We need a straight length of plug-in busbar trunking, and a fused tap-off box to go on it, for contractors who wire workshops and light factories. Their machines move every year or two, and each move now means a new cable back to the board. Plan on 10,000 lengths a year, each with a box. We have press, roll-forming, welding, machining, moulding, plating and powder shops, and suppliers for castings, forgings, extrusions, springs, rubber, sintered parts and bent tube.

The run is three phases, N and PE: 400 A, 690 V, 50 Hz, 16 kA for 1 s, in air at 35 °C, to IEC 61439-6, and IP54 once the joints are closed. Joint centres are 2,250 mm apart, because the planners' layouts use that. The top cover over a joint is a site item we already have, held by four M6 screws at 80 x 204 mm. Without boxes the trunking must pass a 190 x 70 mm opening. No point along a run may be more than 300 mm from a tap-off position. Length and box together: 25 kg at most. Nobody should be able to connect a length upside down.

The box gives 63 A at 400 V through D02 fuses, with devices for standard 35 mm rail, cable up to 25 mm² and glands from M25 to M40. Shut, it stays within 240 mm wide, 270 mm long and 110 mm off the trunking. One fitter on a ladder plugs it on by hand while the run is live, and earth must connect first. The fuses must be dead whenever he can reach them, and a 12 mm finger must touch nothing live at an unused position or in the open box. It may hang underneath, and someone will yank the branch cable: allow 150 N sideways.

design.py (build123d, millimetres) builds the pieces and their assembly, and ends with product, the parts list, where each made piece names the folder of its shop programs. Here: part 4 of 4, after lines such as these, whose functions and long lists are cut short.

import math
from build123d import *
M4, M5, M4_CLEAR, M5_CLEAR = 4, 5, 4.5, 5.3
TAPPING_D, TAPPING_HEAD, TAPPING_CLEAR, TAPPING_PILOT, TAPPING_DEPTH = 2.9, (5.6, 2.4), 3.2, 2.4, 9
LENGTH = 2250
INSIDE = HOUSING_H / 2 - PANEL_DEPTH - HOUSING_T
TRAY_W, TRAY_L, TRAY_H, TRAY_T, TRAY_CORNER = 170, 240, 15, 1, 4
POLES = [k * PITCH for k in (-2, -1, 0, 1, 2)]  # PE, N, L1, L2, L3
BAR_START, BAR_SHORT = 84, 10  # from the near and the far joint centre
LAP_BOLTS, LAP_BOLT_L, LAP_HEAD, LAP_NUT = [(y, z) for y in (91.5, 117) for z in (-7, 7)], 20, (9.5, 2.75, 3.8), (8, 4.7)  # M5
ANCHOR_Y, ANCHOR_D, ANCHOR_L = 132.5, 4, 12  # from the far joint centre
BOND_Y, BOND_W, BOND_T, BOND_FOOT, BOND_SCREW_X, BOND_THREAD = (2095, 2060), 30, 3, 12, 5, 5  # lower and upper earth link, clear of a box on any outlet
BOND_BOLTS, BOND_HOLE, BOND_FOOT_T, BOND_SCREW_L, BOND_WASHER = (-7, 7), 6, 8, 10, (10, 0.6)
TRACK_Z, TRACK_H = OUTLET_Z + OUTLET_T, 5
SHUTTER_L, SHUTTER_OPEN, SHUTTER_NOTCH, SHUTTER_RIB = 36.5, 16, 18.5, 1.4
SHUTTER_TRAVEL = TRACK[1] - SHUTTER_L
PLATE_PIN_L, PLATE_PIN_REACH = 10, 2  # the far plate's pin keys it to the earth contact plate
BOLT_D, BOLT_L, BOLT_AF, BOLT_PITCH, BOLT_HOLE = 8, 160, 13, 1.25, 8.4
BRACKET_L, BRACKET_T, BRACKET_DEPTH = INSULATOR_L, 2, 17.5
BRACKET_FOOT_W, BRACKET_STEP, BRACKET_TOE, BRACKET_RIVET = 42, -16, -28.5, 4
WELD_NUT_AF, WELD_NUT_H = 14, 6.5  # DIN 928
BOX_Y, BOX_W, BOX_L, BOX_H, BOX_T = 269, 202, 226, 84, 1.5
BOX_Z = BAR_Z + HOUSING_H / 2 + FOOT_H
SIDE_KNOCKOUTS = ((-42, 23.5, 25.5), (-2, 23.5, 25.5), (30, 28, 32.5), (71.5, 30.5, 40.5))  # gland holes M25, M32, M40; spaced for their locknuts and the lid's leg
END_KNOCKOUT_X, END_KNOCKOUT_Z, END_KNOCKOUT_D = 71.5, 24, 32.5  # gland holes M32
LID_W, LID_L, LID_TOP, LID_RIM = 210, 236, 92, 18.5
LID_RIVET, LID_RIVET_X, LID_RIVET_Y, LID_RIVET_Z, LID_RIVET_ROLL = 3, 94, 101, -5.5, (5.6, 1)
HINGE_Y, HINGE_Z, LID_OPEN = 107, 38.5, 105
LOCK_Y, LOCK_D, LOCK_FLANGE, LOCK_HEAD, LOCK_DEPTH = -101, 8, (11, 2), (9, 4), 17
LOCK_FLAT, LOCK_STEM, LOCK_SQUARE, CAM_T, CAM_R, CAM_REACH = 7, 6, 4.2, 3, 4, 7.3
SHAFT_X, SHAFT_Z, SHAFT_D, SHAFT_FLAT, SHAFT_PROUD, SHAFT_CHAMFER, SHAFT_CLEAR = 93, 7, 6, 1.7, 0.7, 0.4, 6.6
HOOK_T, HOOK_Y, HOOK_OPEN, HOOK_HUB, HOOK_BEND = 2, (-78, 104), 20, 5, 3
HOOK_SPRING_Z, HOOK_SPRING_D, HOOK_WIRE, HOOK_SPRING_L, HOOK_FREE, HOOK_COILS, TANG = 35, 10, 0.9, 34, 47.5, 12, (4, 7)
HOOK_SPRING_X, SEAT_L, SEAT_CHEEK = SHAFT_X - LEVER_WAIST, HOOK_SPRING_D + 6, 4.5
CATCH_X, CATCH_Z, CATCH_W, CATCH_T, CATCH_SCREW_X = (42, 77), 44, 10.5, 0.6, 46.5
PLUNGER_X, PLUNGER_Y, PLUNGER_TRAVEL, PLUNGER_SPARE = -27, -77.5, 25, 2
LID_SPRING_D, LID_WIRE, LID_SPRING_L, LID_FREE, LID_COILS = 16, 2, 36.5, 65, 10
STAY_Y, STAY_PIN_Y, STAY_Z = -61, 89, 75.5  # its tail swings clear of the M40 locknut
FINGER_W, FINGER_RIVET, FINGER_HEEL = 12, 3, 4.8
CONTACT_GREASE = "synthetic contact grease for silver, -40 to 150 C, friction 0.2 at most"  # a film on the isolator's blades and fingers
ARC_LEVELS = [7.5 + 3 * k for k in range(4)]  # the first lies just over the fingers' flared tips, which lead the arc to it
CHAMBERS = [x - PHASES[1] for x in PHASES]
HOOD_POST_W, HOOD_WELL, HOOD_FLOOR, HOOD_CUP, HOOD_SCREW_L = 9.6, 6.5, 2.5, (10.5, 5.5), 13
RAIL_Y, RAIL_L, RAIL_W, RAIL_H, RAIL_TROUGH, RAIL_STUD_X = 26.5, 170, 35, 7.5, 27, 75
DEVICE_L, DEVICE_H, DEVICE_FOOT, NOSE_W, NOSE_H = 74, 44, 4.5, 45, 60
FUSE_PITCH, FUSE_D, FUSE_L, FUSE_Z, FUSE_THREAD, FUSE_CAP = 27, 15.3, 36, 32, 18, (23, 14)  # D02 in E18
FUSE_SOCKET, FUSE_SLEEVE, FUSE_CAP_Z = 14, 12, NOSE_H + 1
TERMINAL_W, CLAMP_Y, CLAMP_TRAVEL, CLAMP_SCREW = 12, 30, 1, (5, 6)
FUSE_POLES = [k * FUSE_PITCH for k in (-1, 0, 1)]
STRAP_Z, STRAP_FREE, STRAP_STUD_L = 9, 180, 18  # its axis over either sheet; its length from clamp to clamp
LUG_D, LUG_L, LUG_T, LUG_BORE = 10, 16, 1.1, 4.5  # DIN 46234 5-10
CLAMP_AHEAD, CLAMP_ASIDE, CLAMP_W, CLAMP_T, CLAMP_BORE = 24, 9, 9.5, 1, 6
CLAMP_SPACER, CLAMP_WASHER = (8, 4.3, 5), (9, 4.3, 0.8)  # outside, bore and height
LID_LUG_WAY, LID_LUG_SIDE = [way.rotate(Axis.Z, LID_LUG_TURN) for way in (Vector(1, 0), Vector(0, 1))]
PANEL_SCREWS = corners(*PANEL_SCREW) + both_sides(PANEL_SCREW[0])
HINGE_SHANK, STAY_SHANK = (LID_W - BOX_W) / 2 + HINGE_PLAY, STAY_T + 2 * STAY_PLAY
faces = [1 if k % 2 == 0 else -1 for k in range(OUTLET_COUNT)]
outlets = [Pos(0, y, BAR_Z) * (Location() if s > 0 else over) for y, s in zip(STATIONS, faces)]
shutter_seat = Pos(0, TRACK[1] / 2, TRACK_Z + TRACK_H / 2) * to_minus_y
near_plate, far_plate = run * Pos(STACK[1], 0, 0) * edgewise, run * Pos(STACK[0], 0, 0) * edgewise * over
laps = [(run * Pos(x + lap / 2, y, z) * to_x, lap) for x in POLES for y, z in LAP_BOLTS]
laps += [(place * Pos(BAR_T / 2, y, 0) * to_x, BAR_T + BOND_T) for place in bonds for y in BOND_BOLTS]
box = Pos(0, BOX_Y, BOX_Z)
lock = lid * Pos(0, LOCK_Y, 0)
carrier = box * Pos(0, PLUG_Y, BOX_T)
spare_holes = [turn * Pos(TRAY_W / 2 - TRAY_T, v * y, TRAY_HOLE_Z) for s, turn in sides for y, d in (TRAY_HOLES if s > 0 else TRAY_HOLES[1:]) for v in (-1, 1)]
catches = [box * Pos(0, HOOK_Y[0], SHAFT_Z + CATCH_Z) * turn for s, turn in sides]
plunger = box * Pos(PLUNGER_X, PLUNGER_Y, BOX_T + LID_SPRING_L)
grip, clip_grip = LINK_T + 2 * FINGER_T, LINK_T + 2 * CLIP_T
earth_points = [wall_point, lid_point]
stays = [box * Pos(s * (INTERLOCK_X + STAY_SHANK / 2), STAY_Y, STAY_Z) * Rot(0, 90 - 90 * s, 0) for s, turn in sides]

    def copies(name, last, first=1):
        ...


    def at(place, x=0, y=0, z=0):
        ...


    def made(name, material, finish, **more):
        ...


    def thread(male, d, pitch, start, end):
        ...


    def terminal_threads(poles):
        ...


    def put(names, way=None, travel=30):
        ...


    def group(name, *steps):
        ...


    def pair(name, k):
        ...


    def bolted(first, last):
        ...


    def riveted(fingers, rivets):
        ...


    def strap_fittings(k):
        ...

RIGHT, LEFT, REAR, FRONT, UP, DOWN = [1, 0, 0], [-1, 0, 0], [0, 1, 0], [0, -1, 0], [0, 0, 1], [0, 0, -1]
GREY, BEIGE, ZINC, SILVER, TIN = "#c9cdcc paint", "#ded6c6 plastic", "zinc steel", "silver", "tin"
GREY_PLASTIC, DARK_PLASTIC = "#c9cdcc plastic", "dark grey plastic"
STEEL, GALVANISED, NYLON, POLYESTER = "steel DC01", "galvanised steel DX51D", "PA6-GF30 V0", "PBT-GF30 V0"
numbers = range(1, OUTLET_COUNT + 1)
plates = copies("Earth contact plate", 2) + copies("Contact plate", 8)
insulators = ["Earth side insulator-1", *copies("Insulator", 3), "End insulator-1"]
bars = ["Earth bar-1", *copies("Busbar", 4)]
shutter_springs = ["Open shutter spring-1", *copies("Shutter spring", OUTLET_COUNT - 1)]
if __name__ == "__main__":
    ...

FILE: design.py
    stack = len(CHAMBERS) * len(ARC_LEVELS)
    arc_plates = copies("Arc plate", 2 * stack)
    end_supports, hook_seals, hole_seals = ["End support-1", "Coded end support-1"], copies("Hook seal", 8), copies("Hole seal", len(spare_holes))
    devices = ["Earth terminal-1", "Neutral terminal-1", "Fuse base-1"]
    floor_studs = [*copies("Carrier stud", 4), *copies("Rail stud", 2)]
    wall_studs = ["Earth stud-1", "Clamp stud-1"]
    lid_studs = [*copies("Holder stud", 2), "Earth stud-2", "Clamp stud-2"]
    lid_stays = [(1, 1, "right stay"), (2, -1, "left stay")]
    hooks = [(1, 1, "right hooks"), (2, -1, "left hooks")]
    strap_ends = [(1, LEFT, "wall"), (2, at(Pos(LID_LUG_WAY)), "lid")]
    catch_root = CATCH_SCREW_X + TAPPING_HEAD[0] / 2 + CATCH_T
    lid_open = {"lock": 90, "lid": LID_OPEN}
    released = {"right hooks": HOOK_OPEN, "left hooks": HOOK_OPEN}
    PULL = 70

    product = {
        "name": "Busway section with tap-off box",
        "yearly": 10000,
        "pieces": {
            **made("Lower housing", GALVANISED, GREY, set=True),
            **made("Upper housing", GALVANISED, GREY, set=True),
            **made("Housing side", GALVANISED, GREY),
            **made("Joint tray", STEEL, GREY, set=True),
            **made("Earth bar", "aluminium 6101-T6", "nickel"),
            **made("Busbar", "aluminium 6101-T6", "nickel"),
            **made("Earth link", "aluminium 6101-T6", "nickel", threads=[thread(False, BOND_THREAD, 0.8, [BOND_SCREW_X, 0, -INSIDE], [BOND_SCREW_X, 0, BOND_FOOT_T - INSIDE])]),
            **made("End support", NYLON, BEIGE),
            **made("Coded end support", NYLON, BEIGE),
            **made("End support lid", NYLON, BEIGE),
            **made("Mouth seal", "foam", "grey rubber"),
            **made("Hole seal", "rubber EPDM", "black rubber"),
            **made("Bar support", NYLON, BEIGE),
            **made("Outlet base", POLYESTER, GREY_PLASTIC),
            **made("Outlet plate", POLYESTER, GREY_PLASTIC, set=True),
            **made("Shutter", POLYESTER, "red plastic"),
            **made("Open shutter spring", "stainless steel 304", "stainless steel"),
            **made("Shutter spring", "stainless steel 304", "stainless steel"),
            **made("Outlet cap", "TPE", GREY_PLASTIC),
            **made("Earth contact plate", "copper ETP", TIN),
            **made("Contact plate", "copper ETP", "copper"),
            **made("Expansion pack", "laminated busbar copper", TIN),
            **made("Spacer block", "aluminium 6101-T6", "nickel"),
            **made("Earth side insulator", "BMC", BEIGE),
            **made("Insulator", "BMC", BEIGE),
            **made("End insulator", "BMC", BEIGE),
            **made("Pressure plate", "structural steel S355", ZINC),
            **made("Bolt sleeve", "filament-wound GRP", BEIGE),
            **made("Bolt guard", STEEL, ZINC),
            **made("Thrust bush", "free-cutting steel 11SMnPb30", ZINC),
            **made("Earth bracket", STEEL, ZINC),
            **made("Box body", STEEL, GREY),
            **made("End wall", STEEL, GREY),
            **made("Rear wall", STEEL, GREY),
            **made("Guide plate", "structural steel S355", GREY),
            **made("Rating plate", "polyester film", "#e8eaea plastic"),
            **made("Keeper", "structural steel S355", GREY),
            **made("Plug gasket", "foam", "black rubber"),
            **made("Front hook", "structural steel S355", ZINC),
            **made("Rear hook", "structural steel S355", ZINC),
            **made("Hook shaft", "free-cutting steel 11SMnPb30", ZINC),
            **made("Hook spring", "stainless steel 304", "stainless steel"),
            **made("Hook catch", "stainless spring steel 301", "stainless steel"),
            **made("Earth leaf", "phosphor bronze", TIN),
            **made("Lid plunger", NYLON, "red plastic"),
            **made("Lid spring", "stainless steel 304", "stainless steel"),
            **made("Hook seal", "rubber EPDM", "black rubber"),
            **made("Shaft seal", "rubber EPDM", "black rubber"),
            **made("Journal seal", "rubber EPDM", "black rubber"),
            **made("Hinge seal", "foam", "black rubber"),
            **made("Contact carrier", NYLON, DARK_PLASTIC),
            **made("Contact cover", NYLON, DARK_PLASTIC),
            **made("Arc chute", NYLON, BEIGE),
            **made("Arc plate", STEEL, "nickel"),
            **made("Arc hood", NYLON, BEIGE),
            **made("Through link", "copper ETP", SILVER),
            **made("Line link", "copper ETP", SILVER),
            **made("Load link", "copper ETP", SILVER),
            **made("Earth finger", "beryllium copper", SILVER),
            **made("Plug finger", "beryllium copper", SILVER),
            **made("Isolator finger", "beryllium copper", SILVER, lubricant=CONTACT_GREASE),
            **made("Lid", "structural steel S355", GREY),
            **made("Lid panel", "PC V0", GREY_PLASTIC),
            **made("Panel seal", "foam", "grey rubber"),
            **made("Lid gasket", "foam", "black rubber"),
            **made("Interlock bar", "structural steel S355", GREY),
            **made("Hinge pin", "stainless steel 304", "stainless steel", set=True),
            **made("Lid stay", "structural steel S355", ZINC),
            **made("Stay pin", "stainless steel 304", "stainless steel", set=True),
            **made("Blade holder", NYLON, DARK_PLASTIC),
            **made("Isolator blade", "copper ETP", SILVER, lubricant=CONTACT_GREASE),
            **made("Lock cam", "sintered steel", "blackened steel"),
            **{name: {"bought": f"slotted spring pin ISO 8752 {ANCHOR_D} x {length}", "material": "stainless steel", "finish": "stainless steel", "grams": grams}
               for name, length, grams in (("Anchor pin", ANCHOR_L, 0.7), ("Spacer pin", ANCHOR_L, 0.7), ("Plate pin", PLATE_PIN_L, 0.6))},
            "Earth screw": {"bought": f"ISO7045 M{BOND_THREAD}x{BOND_SCREW_L}"},
            "Earth washer": {"bought": "serrated lock washer DIN 6798 A 5.3", "material": "steel", "finish": ZINC, "grams": 0.3},  # drawn flat
            "Lap bolt": {"bought": f"ISO7380 M{M5}x{LAP_BOLT_L}"},  # 5 N m gives 5 kN each
            "Lap washer": {"bought": f"conical spring washer DIN 6796 {M5}", "material": "spring steel", "finish": ZINC, "grams": 0.7},
            "Lap nut": {"bought": f"ISO4032 M{M5}"},
            "Disc spring": {"bought": "conical spring washer DIN 6796 12", "material": "spring steel", "finish": "blackened steel", "grams": 12.4},
            "Joint bolt": {"bought": f"ISO4017 M{BOLT_D}x{BOLT_L} 10.9"},  # 30 N m gives 20 kN, half of it on the bars
            "Joint washer": {"bought": f"ISO7089 M{BOLT_D} 300HV", "material": "steel", "finish": ZINC},
            "Joint nut": {"bought": f"square weld nut DIN 928 M{BOLT_D}", "material": "steel", "finish": ZINC, "grams": 7.5,
                          "threads": [thread(False, BOLT_D, BOLT_PITCH, [0, 0, 0], [0, 0, WELD_NUT_H])]},
            "Bracket rivet": {"bought": f"RIVET {BRACKET_RIVET}x{TRAY_T + BRACKET_T}"},
            "Shaft clip": {"bought": "DIN6799 5"},
            "Cover screw": {"bought": "TAPPING 2.9x9.5"},
            "Hood screw": {"bought": f"TAPPING {TAPPING_D}x{HOOD_SCREW_L}"},
            "Catch screw": {"bought": "TAPPING 2.9x9.5"},
            "Carrier stud": {"bought": "STUD M4x10"},
            "Carrier nut": {"bought": "ISO10511 M4"},
            "Plug rivet": {"bought": f"RIVET {FINGER_RIVET}x{grip:g}"},
            "Isolator rivet": {"bought": f"RIVET {FINGER_RIVET}x{clip_grip:g}"},
            "Rail stud": {"bought": "STUD M5x12"},
            "Rail washer": {"bought": "ISO7089 M5"},
            "Rail nut": {"bought": "ISO7040 M5"},
            "Lid rivet": {"bought": f"semi-tubular rivet {LID_RIVET} x 5.5, low flat head", "material": "steel", "finish": ZINC, "grams": 0.4, "set": True},
            "Terminal screw": {"bought": f"ISO4026 M{CLAMP_SCREW[0]}x{CLAMP_SCREW[1]}"},
            "Cable clamp": {"bought": f"P-clip cable clamp {CLAMP_BORE} mm for M4, heat-stabilised, 105 C", "material": "PA6", "finish": "white plastic", "grams": 0.6},
            "Clamp stud": {"bought": f"STUD M4x{STRAP_STUD_L}"},
            "Clamp spacer": {"bought": "round spacer {} x {} x {}".format(*CLAMP_SPACER), "material": "PA6", "finish": "white plastic", "grams": 0.2},
            "Clamp washer": {"bought": "ISO7089 M4"},
            "Clamp nut": {"bought": "ISO10511 M4"},
            "Earth stud": {"bought": f"STUD M5x{STRAP_STUD_L}"},  # clinched into the bare sheet; its thread and the washer's seat are masked from the powder
            "Stud nut": {"bought": "ISO4032 M5"},
            "Lug washer": {"bought": "ISO7089 M5"},
            "Earth nut": {"bought": "ISO7040 M5"},
            "Panel washer": {"bought": "ISO7089 M3"},
            "Panel screw": {"bought": "TAPPING 2.9x6.5"},
            "Holder stud": {"bought": "STUD M4x12"},
            "Holder nut": {"bought": "ISO10511 M4"},
            "Lock nut": {"bought": "ISO4035 M8x1"},
            "Cam screw": {"bought": "ISO7045 M3x6 thread lock"},
            "DIN rail": {"bought": "slotted DIN rail 35 x 7.5 x 170, EN 60715", "material": "steel", "finish": ZINC, "grams": 57},
            "Earth terminal": {"bought": "PE terminal block 25 mm2 for DIN rail, bonded to the rail", "material": "PA6", "finish": "green plastic", "grams": 70,
                               "threads": terminal_threads([0])},
            "Neutral terminal": {"bought": "terminal block 25 mm2 100 A 800 V for DIN rail", "material": "PA6", "finish": "blue plastic", "grams": 55,
                                 "threads": terminal_threads([0])},
            "Fuse base": {"bought": "fuse base D02 3-pole 63 A 400 V for DIN rail", "material": "PA6", "finish": "white plastic", "grams": 270,
                          "threads": [thread(False, FUSE_THREAD, 3, [x, 0, NOSE_H], [x, 0, NOSE_H - FUSE_SOCKET]) for x in FUSE_POLES] + terminal_threads(FUSE_POLES)},
            "Fuse": {"bought": "fuse link D02 63 A gG 400 V", "material": "ceramic", "finish": "white plastic", "grams": 14},
            "Fuse cap": {"bought": "fuse screw cap D02 E18", "material": "PA6", "finish": "white plastic", "grams": 13,
                         "threads": [thread(True, FUSE_THREAD, 3, [0, 0, 0], [0, 0, -FUSE_SLEEVE])]},
            "Earth lug": {"bought": "ring lug M5 for 10 mm2, DIN 46234 5-10", "material": "copper", "finish": TIN, "grams": 2.3},
            "Lock housing": {"bought": "quarter-turn lock M8, turned steel, slotted, with detent and seal", "material": "steel", "finish": ZINC, "grams": 3,
                             "threads": [thread(True, LOCK_D, 1, [0, 0, 0], [0, 0, 1 - LOCK_DEPTH])]},
            "Lock spindle": {"bought": "quarter-turn lock M8, turned steel, slotted, with detent and seal", "material": "steel", "finish": ZINC, "grams": 6,
                             "threads": [thread(False, 3, 0.5, [0, 0, 0.2 - LOCK_DEPTH - CAM_T], [0, 0, 6 - LOCK_DEPTH])]},
        },
        "bodies": {
            "busway": ["Lower housing-1"],
            "joint bolt": ["Joint bolt-1"],
            **{f"shutter {k}": [f"Shutter-{k}"] for k in numbers},
            "box": ["Box body-1", "End wall-1", "Rear wall-1", "Guide plate-1", "Rating plate-1", "Keeper-1", "Plug gasket-1", *copies("Hook spring", 2),
                    *hook_seals, "Contact carrier-1", "Contact cover-1", *copies("Cover screw", 2), *copies("Arc chute", 2), *arc_plates,
                    "Arc hood-1", *copies("Hood screw", 2), *copies("Earth leaf", 2), *copies("Carrier stud", 4),
                    *copies("Carrier nut", 4), *copies("Through link", 2), *copies("Line link", 3), *copies("Load link", 3), *copies("Earth finger", 2),
                    *copies("Plug finger", 8), *copies("Isolator finger", 12), *copies("Plug rivet", 10), *copies("Isolator rivet", 12), "DIN rail-1",
                    *copies("Rail stud", 2), *copies("Rail washer", 2), *copies("Rail nut", 2), *devices, *copies("Fuse", 3), *copies("Fuse cap", 3),
                    *copies("Terminal screw", 10), *wall_studs, *strap_fittings(1), *pair("Stay pin", 1),
                    *copies("Shaft seal", 2), *copies("Journal seal", 2), *copies("Hinge seal", 2), *copies("Hook catch", 2), *copies("Catch screw", 2), "Lid spring-1"],
            "plunger": ["Lid plunger-1"],
            **{name: [f"Front hook-{k}", f"Rear hook-{k}", f"Hook shaft-{k}", f"Shaft clip-{k}"] for k, s, name in hooks},
            "lid": ["Lid-1", "Lid panel-1", "Panel seal-1", *copies("Panel washer", len(PANEL_SCREWS)), *copies("Panel screw", len(PANEL_SCREWS)),
                    *copies("Lid rivet", 4), "Lid gasket-1", "Interlock bar-1", *copies("Hinge pin", 2), *lid_studs, *strap_fittings(2),
                    "Blade holder-1", *copies("Isolator blade", 3), *copies("Holder nut", 2), "Lock housing-1", "Lock nut-1", *pair("Stay pin", 0)],
            **{name: [f"Lid stay-{k}"] for k, s, name in lid_stays},
            "lock": ["Lock spindle-1", "Lock cam-1", "Cam screw-1"],
        },
        "joins": [
            *[[name, "Lower housing-1", "weld"] for name in copies("Housing side", 2)],  # a laser seam along each lower flange
            *[[name, "Upper housing-1", "glue"] for name in copies("Housing side", 2)],  # elastic sealant in the upper seams
            # Elastic sealant behind each mouth, and round the windows for the covers' keys and screws
            *[[name, "Lower housing-1", "glue"] for name in end_supports],
            *[[name, "Upper housing-1", "glue"] for name in copies("End support lid", 2)],
            *[[seal, name, "glue"] for seal, name in zip(copies("Mouth seal", 2), end_supports)],
            *[[name, "Joint tray-1", "glue"] for name in hole_seals],
            *[[f"Anchor pin-{k + 1}", name, "press"] for k, name in enumerate(bars)],
            *[[f"Expansion pack-{k + 1}", name, "weld"] for k, name in enumerate(plates)],  # butt welds, dressed flush
            *[[f"Outlet plate-{k}", f"Outlet base-{k}", "stake"] for k in numbers],
            *[[f"Outlet cap-{k - 1}", f"Outlet base-{k}", "press"] for k in numbers[1:]],
            *[[f"Outlet base-{k}", "Upper housing-1" if s > 0 else "Lower housing-1", "glue"] for k, s in zip(numbers, faces)],  # elastic sealant round each window
            *[[name, f"Spacer block-{k + 1}", "press"] for k in range(len(POLES)) for name in pair("Spacer pin", k)],
            *[[name, f"Pressure plate-{k}", "press"] for name, k in zip(copies("Plate pin", 3), (1, 1, 2))],
            ["Bolt guard-1", "Pressure plate-1", "weld"], ["Joint nut-1", "Earth bracket-1", "weld"],  # projection welds
            *[[name, "Box body-1", "weld"] for name in ("End wall-1", "Rear wall-1")],  # laser seams
            ["Guide plate-1", "End wall-1", "weld"], ["Keeper-1", "End wall-1", "weld"], ["Interlock bar-1", "Lid-1", "weld"],  # spot welds
            ["Rating plate-1", "Guide plate-1", "glue"], ["Plug gasket-1", "Box body-1", "glue"], ["Lid gasket-1", "Lid-1", "glue"],
            *[[name, "Box body-1", "glue"] for name in hook_seals + copies("Hinge seal", 2)],
            *[[name, wall, "glue"] for seal, wall in (("Shaft seal", "End wall-1"), ("Journal seal", "Rear wall-1")) for name in copies(seal, 2)],
            *[[name, "Box body-1", "press"] for name in floor_studs],
            *[[name, "Rear wall-1", "press"] for name in wall_studs],
            *[[name, "Lid-1", "press"] for name in lid_studs],
            *[[name, "Lid-1", "stake"] for name in copies("Hinge pin", 2)],
            *[[name, sheet, "stake"] for k, sheet in enumerate(("Interlock bar-1", "Box body-1")) for name in pair("Stay pin", k)],
            *[["Blade holder-1", name, "overmould"] for name in copies("Isolator blade", 3)],
            *[[name, "DIN rail-1", "snap"] for name in devices],
        ],
        "joints": [
            {"name": "joint bolt", "type": "screw", "on": "busway", "moves": "joint bolt", "at": at(near_plate), "axis": RIGHT, "pitch": BOLT_PITCH,
             "range": [0, 12 * 360], "comes_out": True},
            {"name": "plug", "type": "slide", "on": "busway", "moves": "box", "at": at(carrier), "axis": UP, "range": [0, PULL], "comes_out": True,
             "after": {**lid_open, **released}, "holds_by": "hand"},  # on its way only; once seated, the four hooks hold it
            {"name": "lid", "type": "hinge", "on": "box", "moves": "lid", "at": at(box, 0, HINGE_Y, HINGE_Z), "axis": LEFT, "range": [0, LID_OPEN],
             "after": {"lock": 90}, "holds_by": "hand"},  # on its way only; the lock holds it shut, the plunger ajar and the stays open
            {"name": "lock", "type": "hinge", "on": "lid", "moves": "lock", "at": at(lock), "axis": UP, "range": [0, 90], "holds_by": ["Lock housing-1", "Lock spindle-1"]},
            *[{"name": name, "type": "hinge", "on": "box", "moves": name, "at": at(box, s * SHAFT_X, 0, SHAFT_Z), "axis": [0, -s, 0], "range": [0, HOOK_OPEN],
               "after": lid_open} for k, s, name in hooks],
            *[{"name": name, "type": "hinge", "on": "lid", "moves": name, "at": at(stays[k - 1]), "axis": RIGHT} for k, s, name in lid_stays],
            {"name": "plunger", "type": "slide", "on": "box", "moves": "plunger", "at": at(plunger), "axis": UP, "range": [-PLUNGER_SPARE, PLUNGER_TRAVEL]},
            {"name": "shutter 1", "type": "slide", "on": "busway", "moves": "shutter 1", "at": at(outlets[0], z=TRACK_Z), "axis": REAR,
             "range": [-SHUTTER_OPEN, SHUTTER_TRAVEL - SHUTTER_OPEN]},
            *[{"name": f"shutter {k}", "type": "slide", "on": "busway", "moves": f"shutter {k}", "at": at(outlets[k - 1], z=TRACK_Z), "axis": [0, faces[k - 1], 0],
               "range": [0, SHUTTER_TRAVEL]} for k in numbers[1:]],
        ],
        "loops": [{"type": "slot", "between": [name, "box"], "at": at(box, s * (BOX_W / 2 - BOX_T - STAY_SHANK / 2), STAY_PIN_Y, STAY_Z), "axis": RIGHT, "along": REAR}
                  for k, s, name in lid_stays],
        "stops": [
            {"joint": "joint bolt", "at": 0, "between": ["Joint bolt-1", "Joint washer-1"]},
            {"joint": "plug", "at": 0, "between": ["Box body-1", "Upper housing-1"]},
            {"joint": "lid", "at": 0, "between": ["Lid gasket-1", "End wall-1"]},
            *[{"joint": "lid", "at": LID_OPEN, "between": [f"Lid stay-{k}", f"Stay pin-{k + 2}"]} for k, s, name in lid_stays],
            *[{"joint": name, "at": 0, "between": [f"Front hook-{k}", "Box body-1"]} for k, s, name in hooks],
            *[{"joint": name, "at": HOOK_OPEN, "between": [f"Front hook-{k}", "Contact carrier-1"]} for k, s, name in hooks],
            {"joint": "plunger", "at": -PLUNGER_SPARE, "between": ["Lid plunger-1", "Box body-1"]},
            {"joint": "plunger", "at": PLUNGER_TRAVEL, "between": ["Lid plunger-1", "Contact carrier-1"]},
            *[{"joint": f"shutter {k}", "at": end - (SHUTTER_OPEN if k == 1 else 0), "between": [f"Shutter-{k}", f"Outlet base-{k}"]}
              for k in numbers for end in (0, SHUTTER_TRAVEL)],
        ],
        "followers": [{"joint": "shutter 1", "between": ["Shutter-1", "Contact carrier-1"], "toward": -1},
                      {"joint": "plunger", "between": ["Lid plunger-1", "Interlock bar-1"], "toward": 1},
                      *[{"joint": f"catch {k}", "between": [f"catch {k}", f"Front hook-{k}"], "toward": -1} for k, s, name in hooks]],
        "limbs": [{"name": f"catch {k}", "of": f"Hook catch-{k}", "box": [[catch_root, -CATCH_W, -CATCH_T], [SHAFT_X, CATCH_W, 2 * CATCH_T]],
                   "at": at(catches[k - 1], catch_root, 0, CATCH_T / 2), "axis": [0, -s, 0], "range": [0, 7]} for k, s, name in hooks],
        "bends": [["Lid gasket-1", "Rear wall-1"],  # the ends of the rear wall press the side strips further as the lid lifts
                  *[[seal, hook] for k, hook in enumerate(copies("Front hook", 2) + copies("Rear hook", 2)) for seal in pair("Hook seal", k)]],
        "springs": [
            *[{"copy": shutter_springs[k - 1], "from": ["busway", at(outlets[k - 1] * shutter_seat)],
               "to": [f"shutter {k}", at(outlets[k - 1] * shutter_seat, z=SHUTTER_NOTCH + SHUTTER_TRAVEL - (SHUTTER_OPEN if k == 1 else 0))]} for k in numbers],
            *[{"copy": f"Hook spring-{k}", "from": ["box", at(box, s * (HOOK_SPRING_X - HOOK_SPRING_L), HOOK_Y[0], SHAFT_Z + HOOK_SPRING_Z)],
               "to": [name, at(box, s * HOOK_SPRING_X, HOOK_Y[0], SHAFT_Z + HOOK_SPRING_Z)]} for k, s, name in hooks],
            {"copy": "Lid spring-1", "from": ["box", at(plunger, z=-LID_SPRING_L)], "to": ["plunger", at(plunger)]},
        ],
        # Supply: the next length, through the joint block; 3 + N + PE, 400 A, rated 690 V and run at 400 V with this box.
        # Each phase: bar, plug fingers, line link, isolator fingers, blade in the lid, isolator fingers, load link, 63 A fuse, outgoing terminal.
        # N and PE: bar, fingers, through link, terminal. The branch cable is the installer's and enters by a knockout.
        # Earth: a link from the PE bar to each broad face, welded seams to the sides, and the joint's bracket to the tray;
        # PE terminal, rail and studs to the box; a leaf from the rail to each hook shaft, on which the hooks are keyed.
        # The only wire is the strap from the welded rear wall to the lid: H07V2-K, 90 C, which carries nothing but a fault's current.
        # Its lugs are crimped 115 degrees apart, the far one anticlockwise as seen along it, so that it always bows away from the wall.
        "harnesses": [{
            "name": "Lid earth strap", "after": "Earth lug-1",
            "ends": {name: {"on": f"Earth stud-{k}", "drawn": f"Earth lug-{k}", "by": "ring M5", "at": at(earth_points[k - 1], 0, LUG_L, STRAP_Z), "out": way, "after": f"Earth lug-{k}"}
                     for k, way, name in strap_ends},
            "holds": {f"{name} clamp": {"by": f"Cable clamp-{k}", "at": at(earth_points[k - 1], 0, CLAMP_AHEAD, STRAP_Z), "along": way, "after": f"Cable clamp-{k}"}
                      for k, way, name in strap_ends},
            "runs": [["wall", CLAMP_AHEAD - LUG_L, "wall clamp", STRAP_FREE, "lid clamp", CLAMP_AHEAD - LUG_L, "lid"]],
            "wires": [["PE", "wall.1", "lid.1", "10 mm2 green-yellow flex"]]}],
        "order": [
            *[group(f"outlet {k}", put(f"Outlet base-{k}"), put(f"Shutter-{k}", [0, 0, s]), put(spring, [0, 0, s]), put(f"Outlet plate-{k}", [0, 0, s]))
              for k, s, spring in zip(numbers, faces, shutter_springs)],
            *[group(f"jaw {k + 1}", put(name), put(f"Expansion pack-{k + 1}", REAR)) for k, name in enumerate(plates)],
            *[group(f"spacer {k + 1}", put(f"Spacer block-{k + 1}"), put(pair("Spacer pin", k), RIGHT)) for k in range(len(POLES))],
            *[group(f"pole {k + 1}", put(name), put(f"Anchor pin-{k + 1}", RIGHT), put(f"@jaw {2 * k + 1}", LEFT), put(f"@spacer {k + 1}", RIGHT),
                    put(f"@jaw {2 * k + 2}", RIGHT), *bolted(4 * k + 1, 4 * k + 4)) for k, name in enumerate(bars)],
            group("near plate", put("Pressure plate-1"), put("Bolt guard-1", RIGHT), {"put": ["Disc spring-1"], "path": [[1.2, 0, 0], [0, 60, 0]]},
                  put("Thrust bush-1", UP, 45), put(copies("Plate pin", 2), RIGHT)),
            group("far plate", put("Pressure plate-2"), put("Plate pin-3", RIGHT)),
            group("bracket", put("Earth bracket-1"), put("Joint nut-1", LEFT)),
            group("conductors", put("@pole 1"), put(copies("Earth link", 2), LEFT), *bolted(len(laps) - 3, len(laps)), put(insulators[0], RIGHT, 40),
                  *[step for k in range(1, 5) for step in (put(f"@pole {k + 1}", RIGHT, 40), put(insulators[k], RIGHT, 40))],
                  put("Bolt sleeve-1", RIGHT, 140), put("@near plate", RIGHT), put("@far plate", LEFT), put("Disc spring-2", LEFT), put("@bracket", LEFT, 40),
                  put("Joint washer-1", RIGHT), put("Joint bolt-1", RIGHT, 180)),
            group("tray", put("Joint tray-1"), put(hole_seals[:4], LEFT), put(hole_seals[4:], RIGHT)),
            group("length", put("Lower housing-1"), put(copies("Housing side", 2), UP, 70),
                  put(end_supports + [f"Bar support-{k}" for k in numbers[0::2]], UP, 70),
                  *[put(f"@outlet {k}", UP, 70) for k in numbers[1::2]], put("@conductors", UP, 80),
                  put(copies("End support lid", 2) + [f"Bar support-{k}" for k in numbers[1::2]], UP, 70),
                  *[put(f"@outlet {k}", UP, 40) for k in numbers[0::2]], put("Upper housing-1", UP, 70),
                  put("Earth washer-1", DOWN), put("Earth screw-1", DOWN), put("Earth washer-2", UP), put("Earth screw-2", UP),
                  put(copies("Mouth seal", 2), DOWN), put("@tray", DOWN, 40), put(copies("Bracket rivet", 2), LEFT),
                  put([f"Outlet cap-{k - 1}" for k in numbers[2::2]], UP), put([f"Outlet cap-{k - 1}" for k in numbers[1::2]], DOWN)),
            group("earth contact", put("Through link-1"), *riveted(pair("Earth finger", 0), pair("Plug rivet", 0))),
            group("neutral contact", put("Through link-2"), *riveted(pair("Plug finger", 0), pair("Plug rivet", 1))),
            *[group(f"line contact {k + 1}", put(f"Line link-{k + 1}"), *riveted(pair("Plug finger", k + 1), pair("Plug rivet", k + 2)),
                    *riveted(pair("Isolator finger", k), pair("Isolator rivet", k))) for k in range(3)],
            *[group(f"load contact {k + 1}", put(f"Load link-{k + 1}"), *riveted(pair("Isolator finger", k + 3), pair("Isolator rivet", k + 3))) for k in range(3)],
            group("devices", put("DIN rail-1"), put(devices, UP), put(copies("Fuse", 3), UP, 45), put(copies("Fuse cap", 3), UP)),
            *[group(f"arc chute {k + 1}", put(f"Arc chute-{k + 1}"), put(arc_plates[k * stack:(k + 1) * stack], way, 40)) for k, way in enumerate((REAR, FRONT))],
            group("insert", put("Contact carrier-1"), put("@earth contact", UP, 90), put("@neutral contact", UP, 90),
                  *[put(f"@{row} contact {k + 1}", UP, 90) for row in ("line", "load") for k in range(3)],
                  put("Contact cover-1", UP, 40), put(copies("Cover screw", 2), UP), put("@devices", REAR, 40), put(copies("Terminal screw", 10), UP),
                  put("Lid plunger-1", DOWN, 150), put("Lid spring-1", DOWN, 90)),
            group("front wall", put("End wall-1"), put("Guide plate-1", FRONT), put("Keeper-1", REAR)),
            group("rear wall", put("Rear wall-1"), put(wall_studs, REAR)),
            group("base", put("Box body-1"), put("@front wall", FRONT), put("@rear wall", REAR), put(floor_studs, DOWN),
                  put("Rating plate-1", FRONT), put("Plug gasket-1", DOWN), put(copies("Front hook", 2) + copies("Rear hook", 2), DOWN, 90),
                  *[{"put": hook_seals[k::2], "path": [[0, 1.5 * s, 0], [0, 0, 90]]} for k, s in enumerate((1, -1))],
                  put(copies("Shaft seal", 2) + copies("Journal seal", 2), UP, 90), put("Hinge seal-1", RIGHT), put("Hinge seal-2", LEFT),
                  put(copies("Hook shaft", 2), FRONT, 240), put(copies("Shaft clip", 2), UP, 90), *[put(name, FRONT) for name in strap_fittings(1)], put("@insert", UP, 155),
                  *[{**put(f"Earth leaf-{k}", UP, 90), "turn": {"at": at(box, s * SHAFT_X, RAIL_Y, SHAFT_Z), "axis": [0, s, 0], "angle": 100}} for k, s, name in hooks],
                  put(copies("Carrier nut", 4), UP, 90), put(copies("Rail washer", 2), UP, 90),
                  put(copies("Rail nut", 2), UP, 90), put(copies("Hook spring", 2), UP, 70),
                  put(copies("Hook catch", 2), UP, 50), put(copies("Catch screw", 2), UP, 50),
                  put("@arc chute 1", UP, 40), put("@arc chute 2", UP, 40), put("Arc hood-1", UP, 40), put(copies("Hood screw", 2), UP, 50)),
            group("blades", put(copies("Isolator blade", 3)), put("Blade holder-1", UP)),
            # The strap's free end is bolted on last, while the lid stands open in a nest behind the base
            group("lid", put("Lid-1"), put("Interlock bar-1", DOWN, 70), put(lid_studs, UP),
                  put(copies("Lid rivet", 2), REAR, 10), put("Lid rivet-3", LEFT, 10), put("Lid rivet-4", RIGHT, 10),
                  put(["Lock housing-1", "Lock spindle-1"], UP), put("Lock nut-1", DOWN), put("Lock cam-1", DOWN), put("Cam screw-1", DOWN),
                  put("Panel seal-1", UP), put("Lid panel-1", UP), put(copies("Panel washer", len(PANEL_SCREWS)), DOWN), put(copies("Panel screw", len(PANEL_SCREWS)), DOWN),
                  put("Lid gasket-1", DOWN, 70), put("@blades", DOWN, 70), put(copies("Holder nut", 2), DOWN, 50),
                  put(copies("Lid stay", 2), DOWN, 60),
                  *[{"put": [f"Stay pin-{k}"], "path": [[6 * s, 0, 0], [0, 0, -30]]} for k, s, name in lid_stays],
                  *[put(name, DOWN) for name in strap_fittings(2)]),
            # The lid goes on unlocked, with the hinge pins drawn back. They and the stays' pins are riveted with it swung open
            group("box", put("@base"), *[{"put": [f"Hinge pin-{k}"], "path": [[-15 * s, 0, 0], [0, 0, BOX_H]]} for k, s, name in lid_stays],
                  {**put("@lid", UP, 80), "aside": {f"Hinge pin-{k}": [-3 * s, 0, 0] for k, s, name in lid_stays}},
                  *[put(f"Stay pin-{k + 2}", [-s, 0, 0], 10) for k, s, name in lid_stays]),
            put("@length"),
            put("@box", UP, PULL),  # with the lid open and the hooks on their catches
        ],
        "show": [
            {"move": {"joint bolt": 360, "lock": 90}, "seconds": 0.6},
            {"move": {"joint bolt": 0, "lid": LID_OPEN}, "seconds": 1.1},
            {"move": released, "seconds": 0.4},
            {"move": {"plug": PULL}, "seconds": 1.1},
            {"move": {"plug": 0}, "seconds": 1.1},
            {"move": {"right hooks": 0, "left hooks": 0}, "seconds": 0.4},
            {"move": {"lid": 0}, "seconds": 1.1},
            {"move": {"lock": 0}, "seconds": 0.5},
        ],
        "stands": False,
        "mounted": ["Lower housing-1"],
        # The ratings are the busway's; the box takes 63 A at 400 V. Tray and housing are sealed to each other at both ends.
        # IP54 holds at the joint once the next length is in and the site's gasketed upper cover is on, with its four M6 screws
        "spec": {"volts": 690, "amps": 400, "hz": 50, "ka": 16, "watts_lost": 230, "ip": "IP54", "grams": 22200,
                 "loads": [{"in": "Box body-1", "bar": 0.02},  # the suction of the dust test, IEC 60529
                           {"on": "Box body-1", "newtons": 150, "way": RIGHT, "at": at(box, BOX_W / 2, *SIDE_KNOCKOUTS[-1][:2])}],  # the branch cable's pull
                 "size": [LID_W, TRAY_L / 2 + LENGTH - BAR_SHORT, BOX_Z + LID_TOP + LOCK_FLANGE[1] + LOCK_HEAD[1]],
                 "swap": {"pull": UP, "grip": "Guide plate-1", "release": "right hooks", "live": True, "tools": True},  # then the left hooks; each side stays open on its catch
                 "mates": [["DIN rail-1", "DIN rail"], *[[name, "DIN foot"] for name in devices],
                           *[["Box body-1", f"gland hole M{d - 0.5:g}", at(box, BOX_W / 2, y, z), RIGHT] for y, z, d in SIDE_KNOCKOUTS[1:]],
                           ["End wall-1", "gland hole M32", at(box, END_KNOCKOUT_X, -BOX_L / 2, END_KNOCKOUT_Z), FRONT]]},
    }
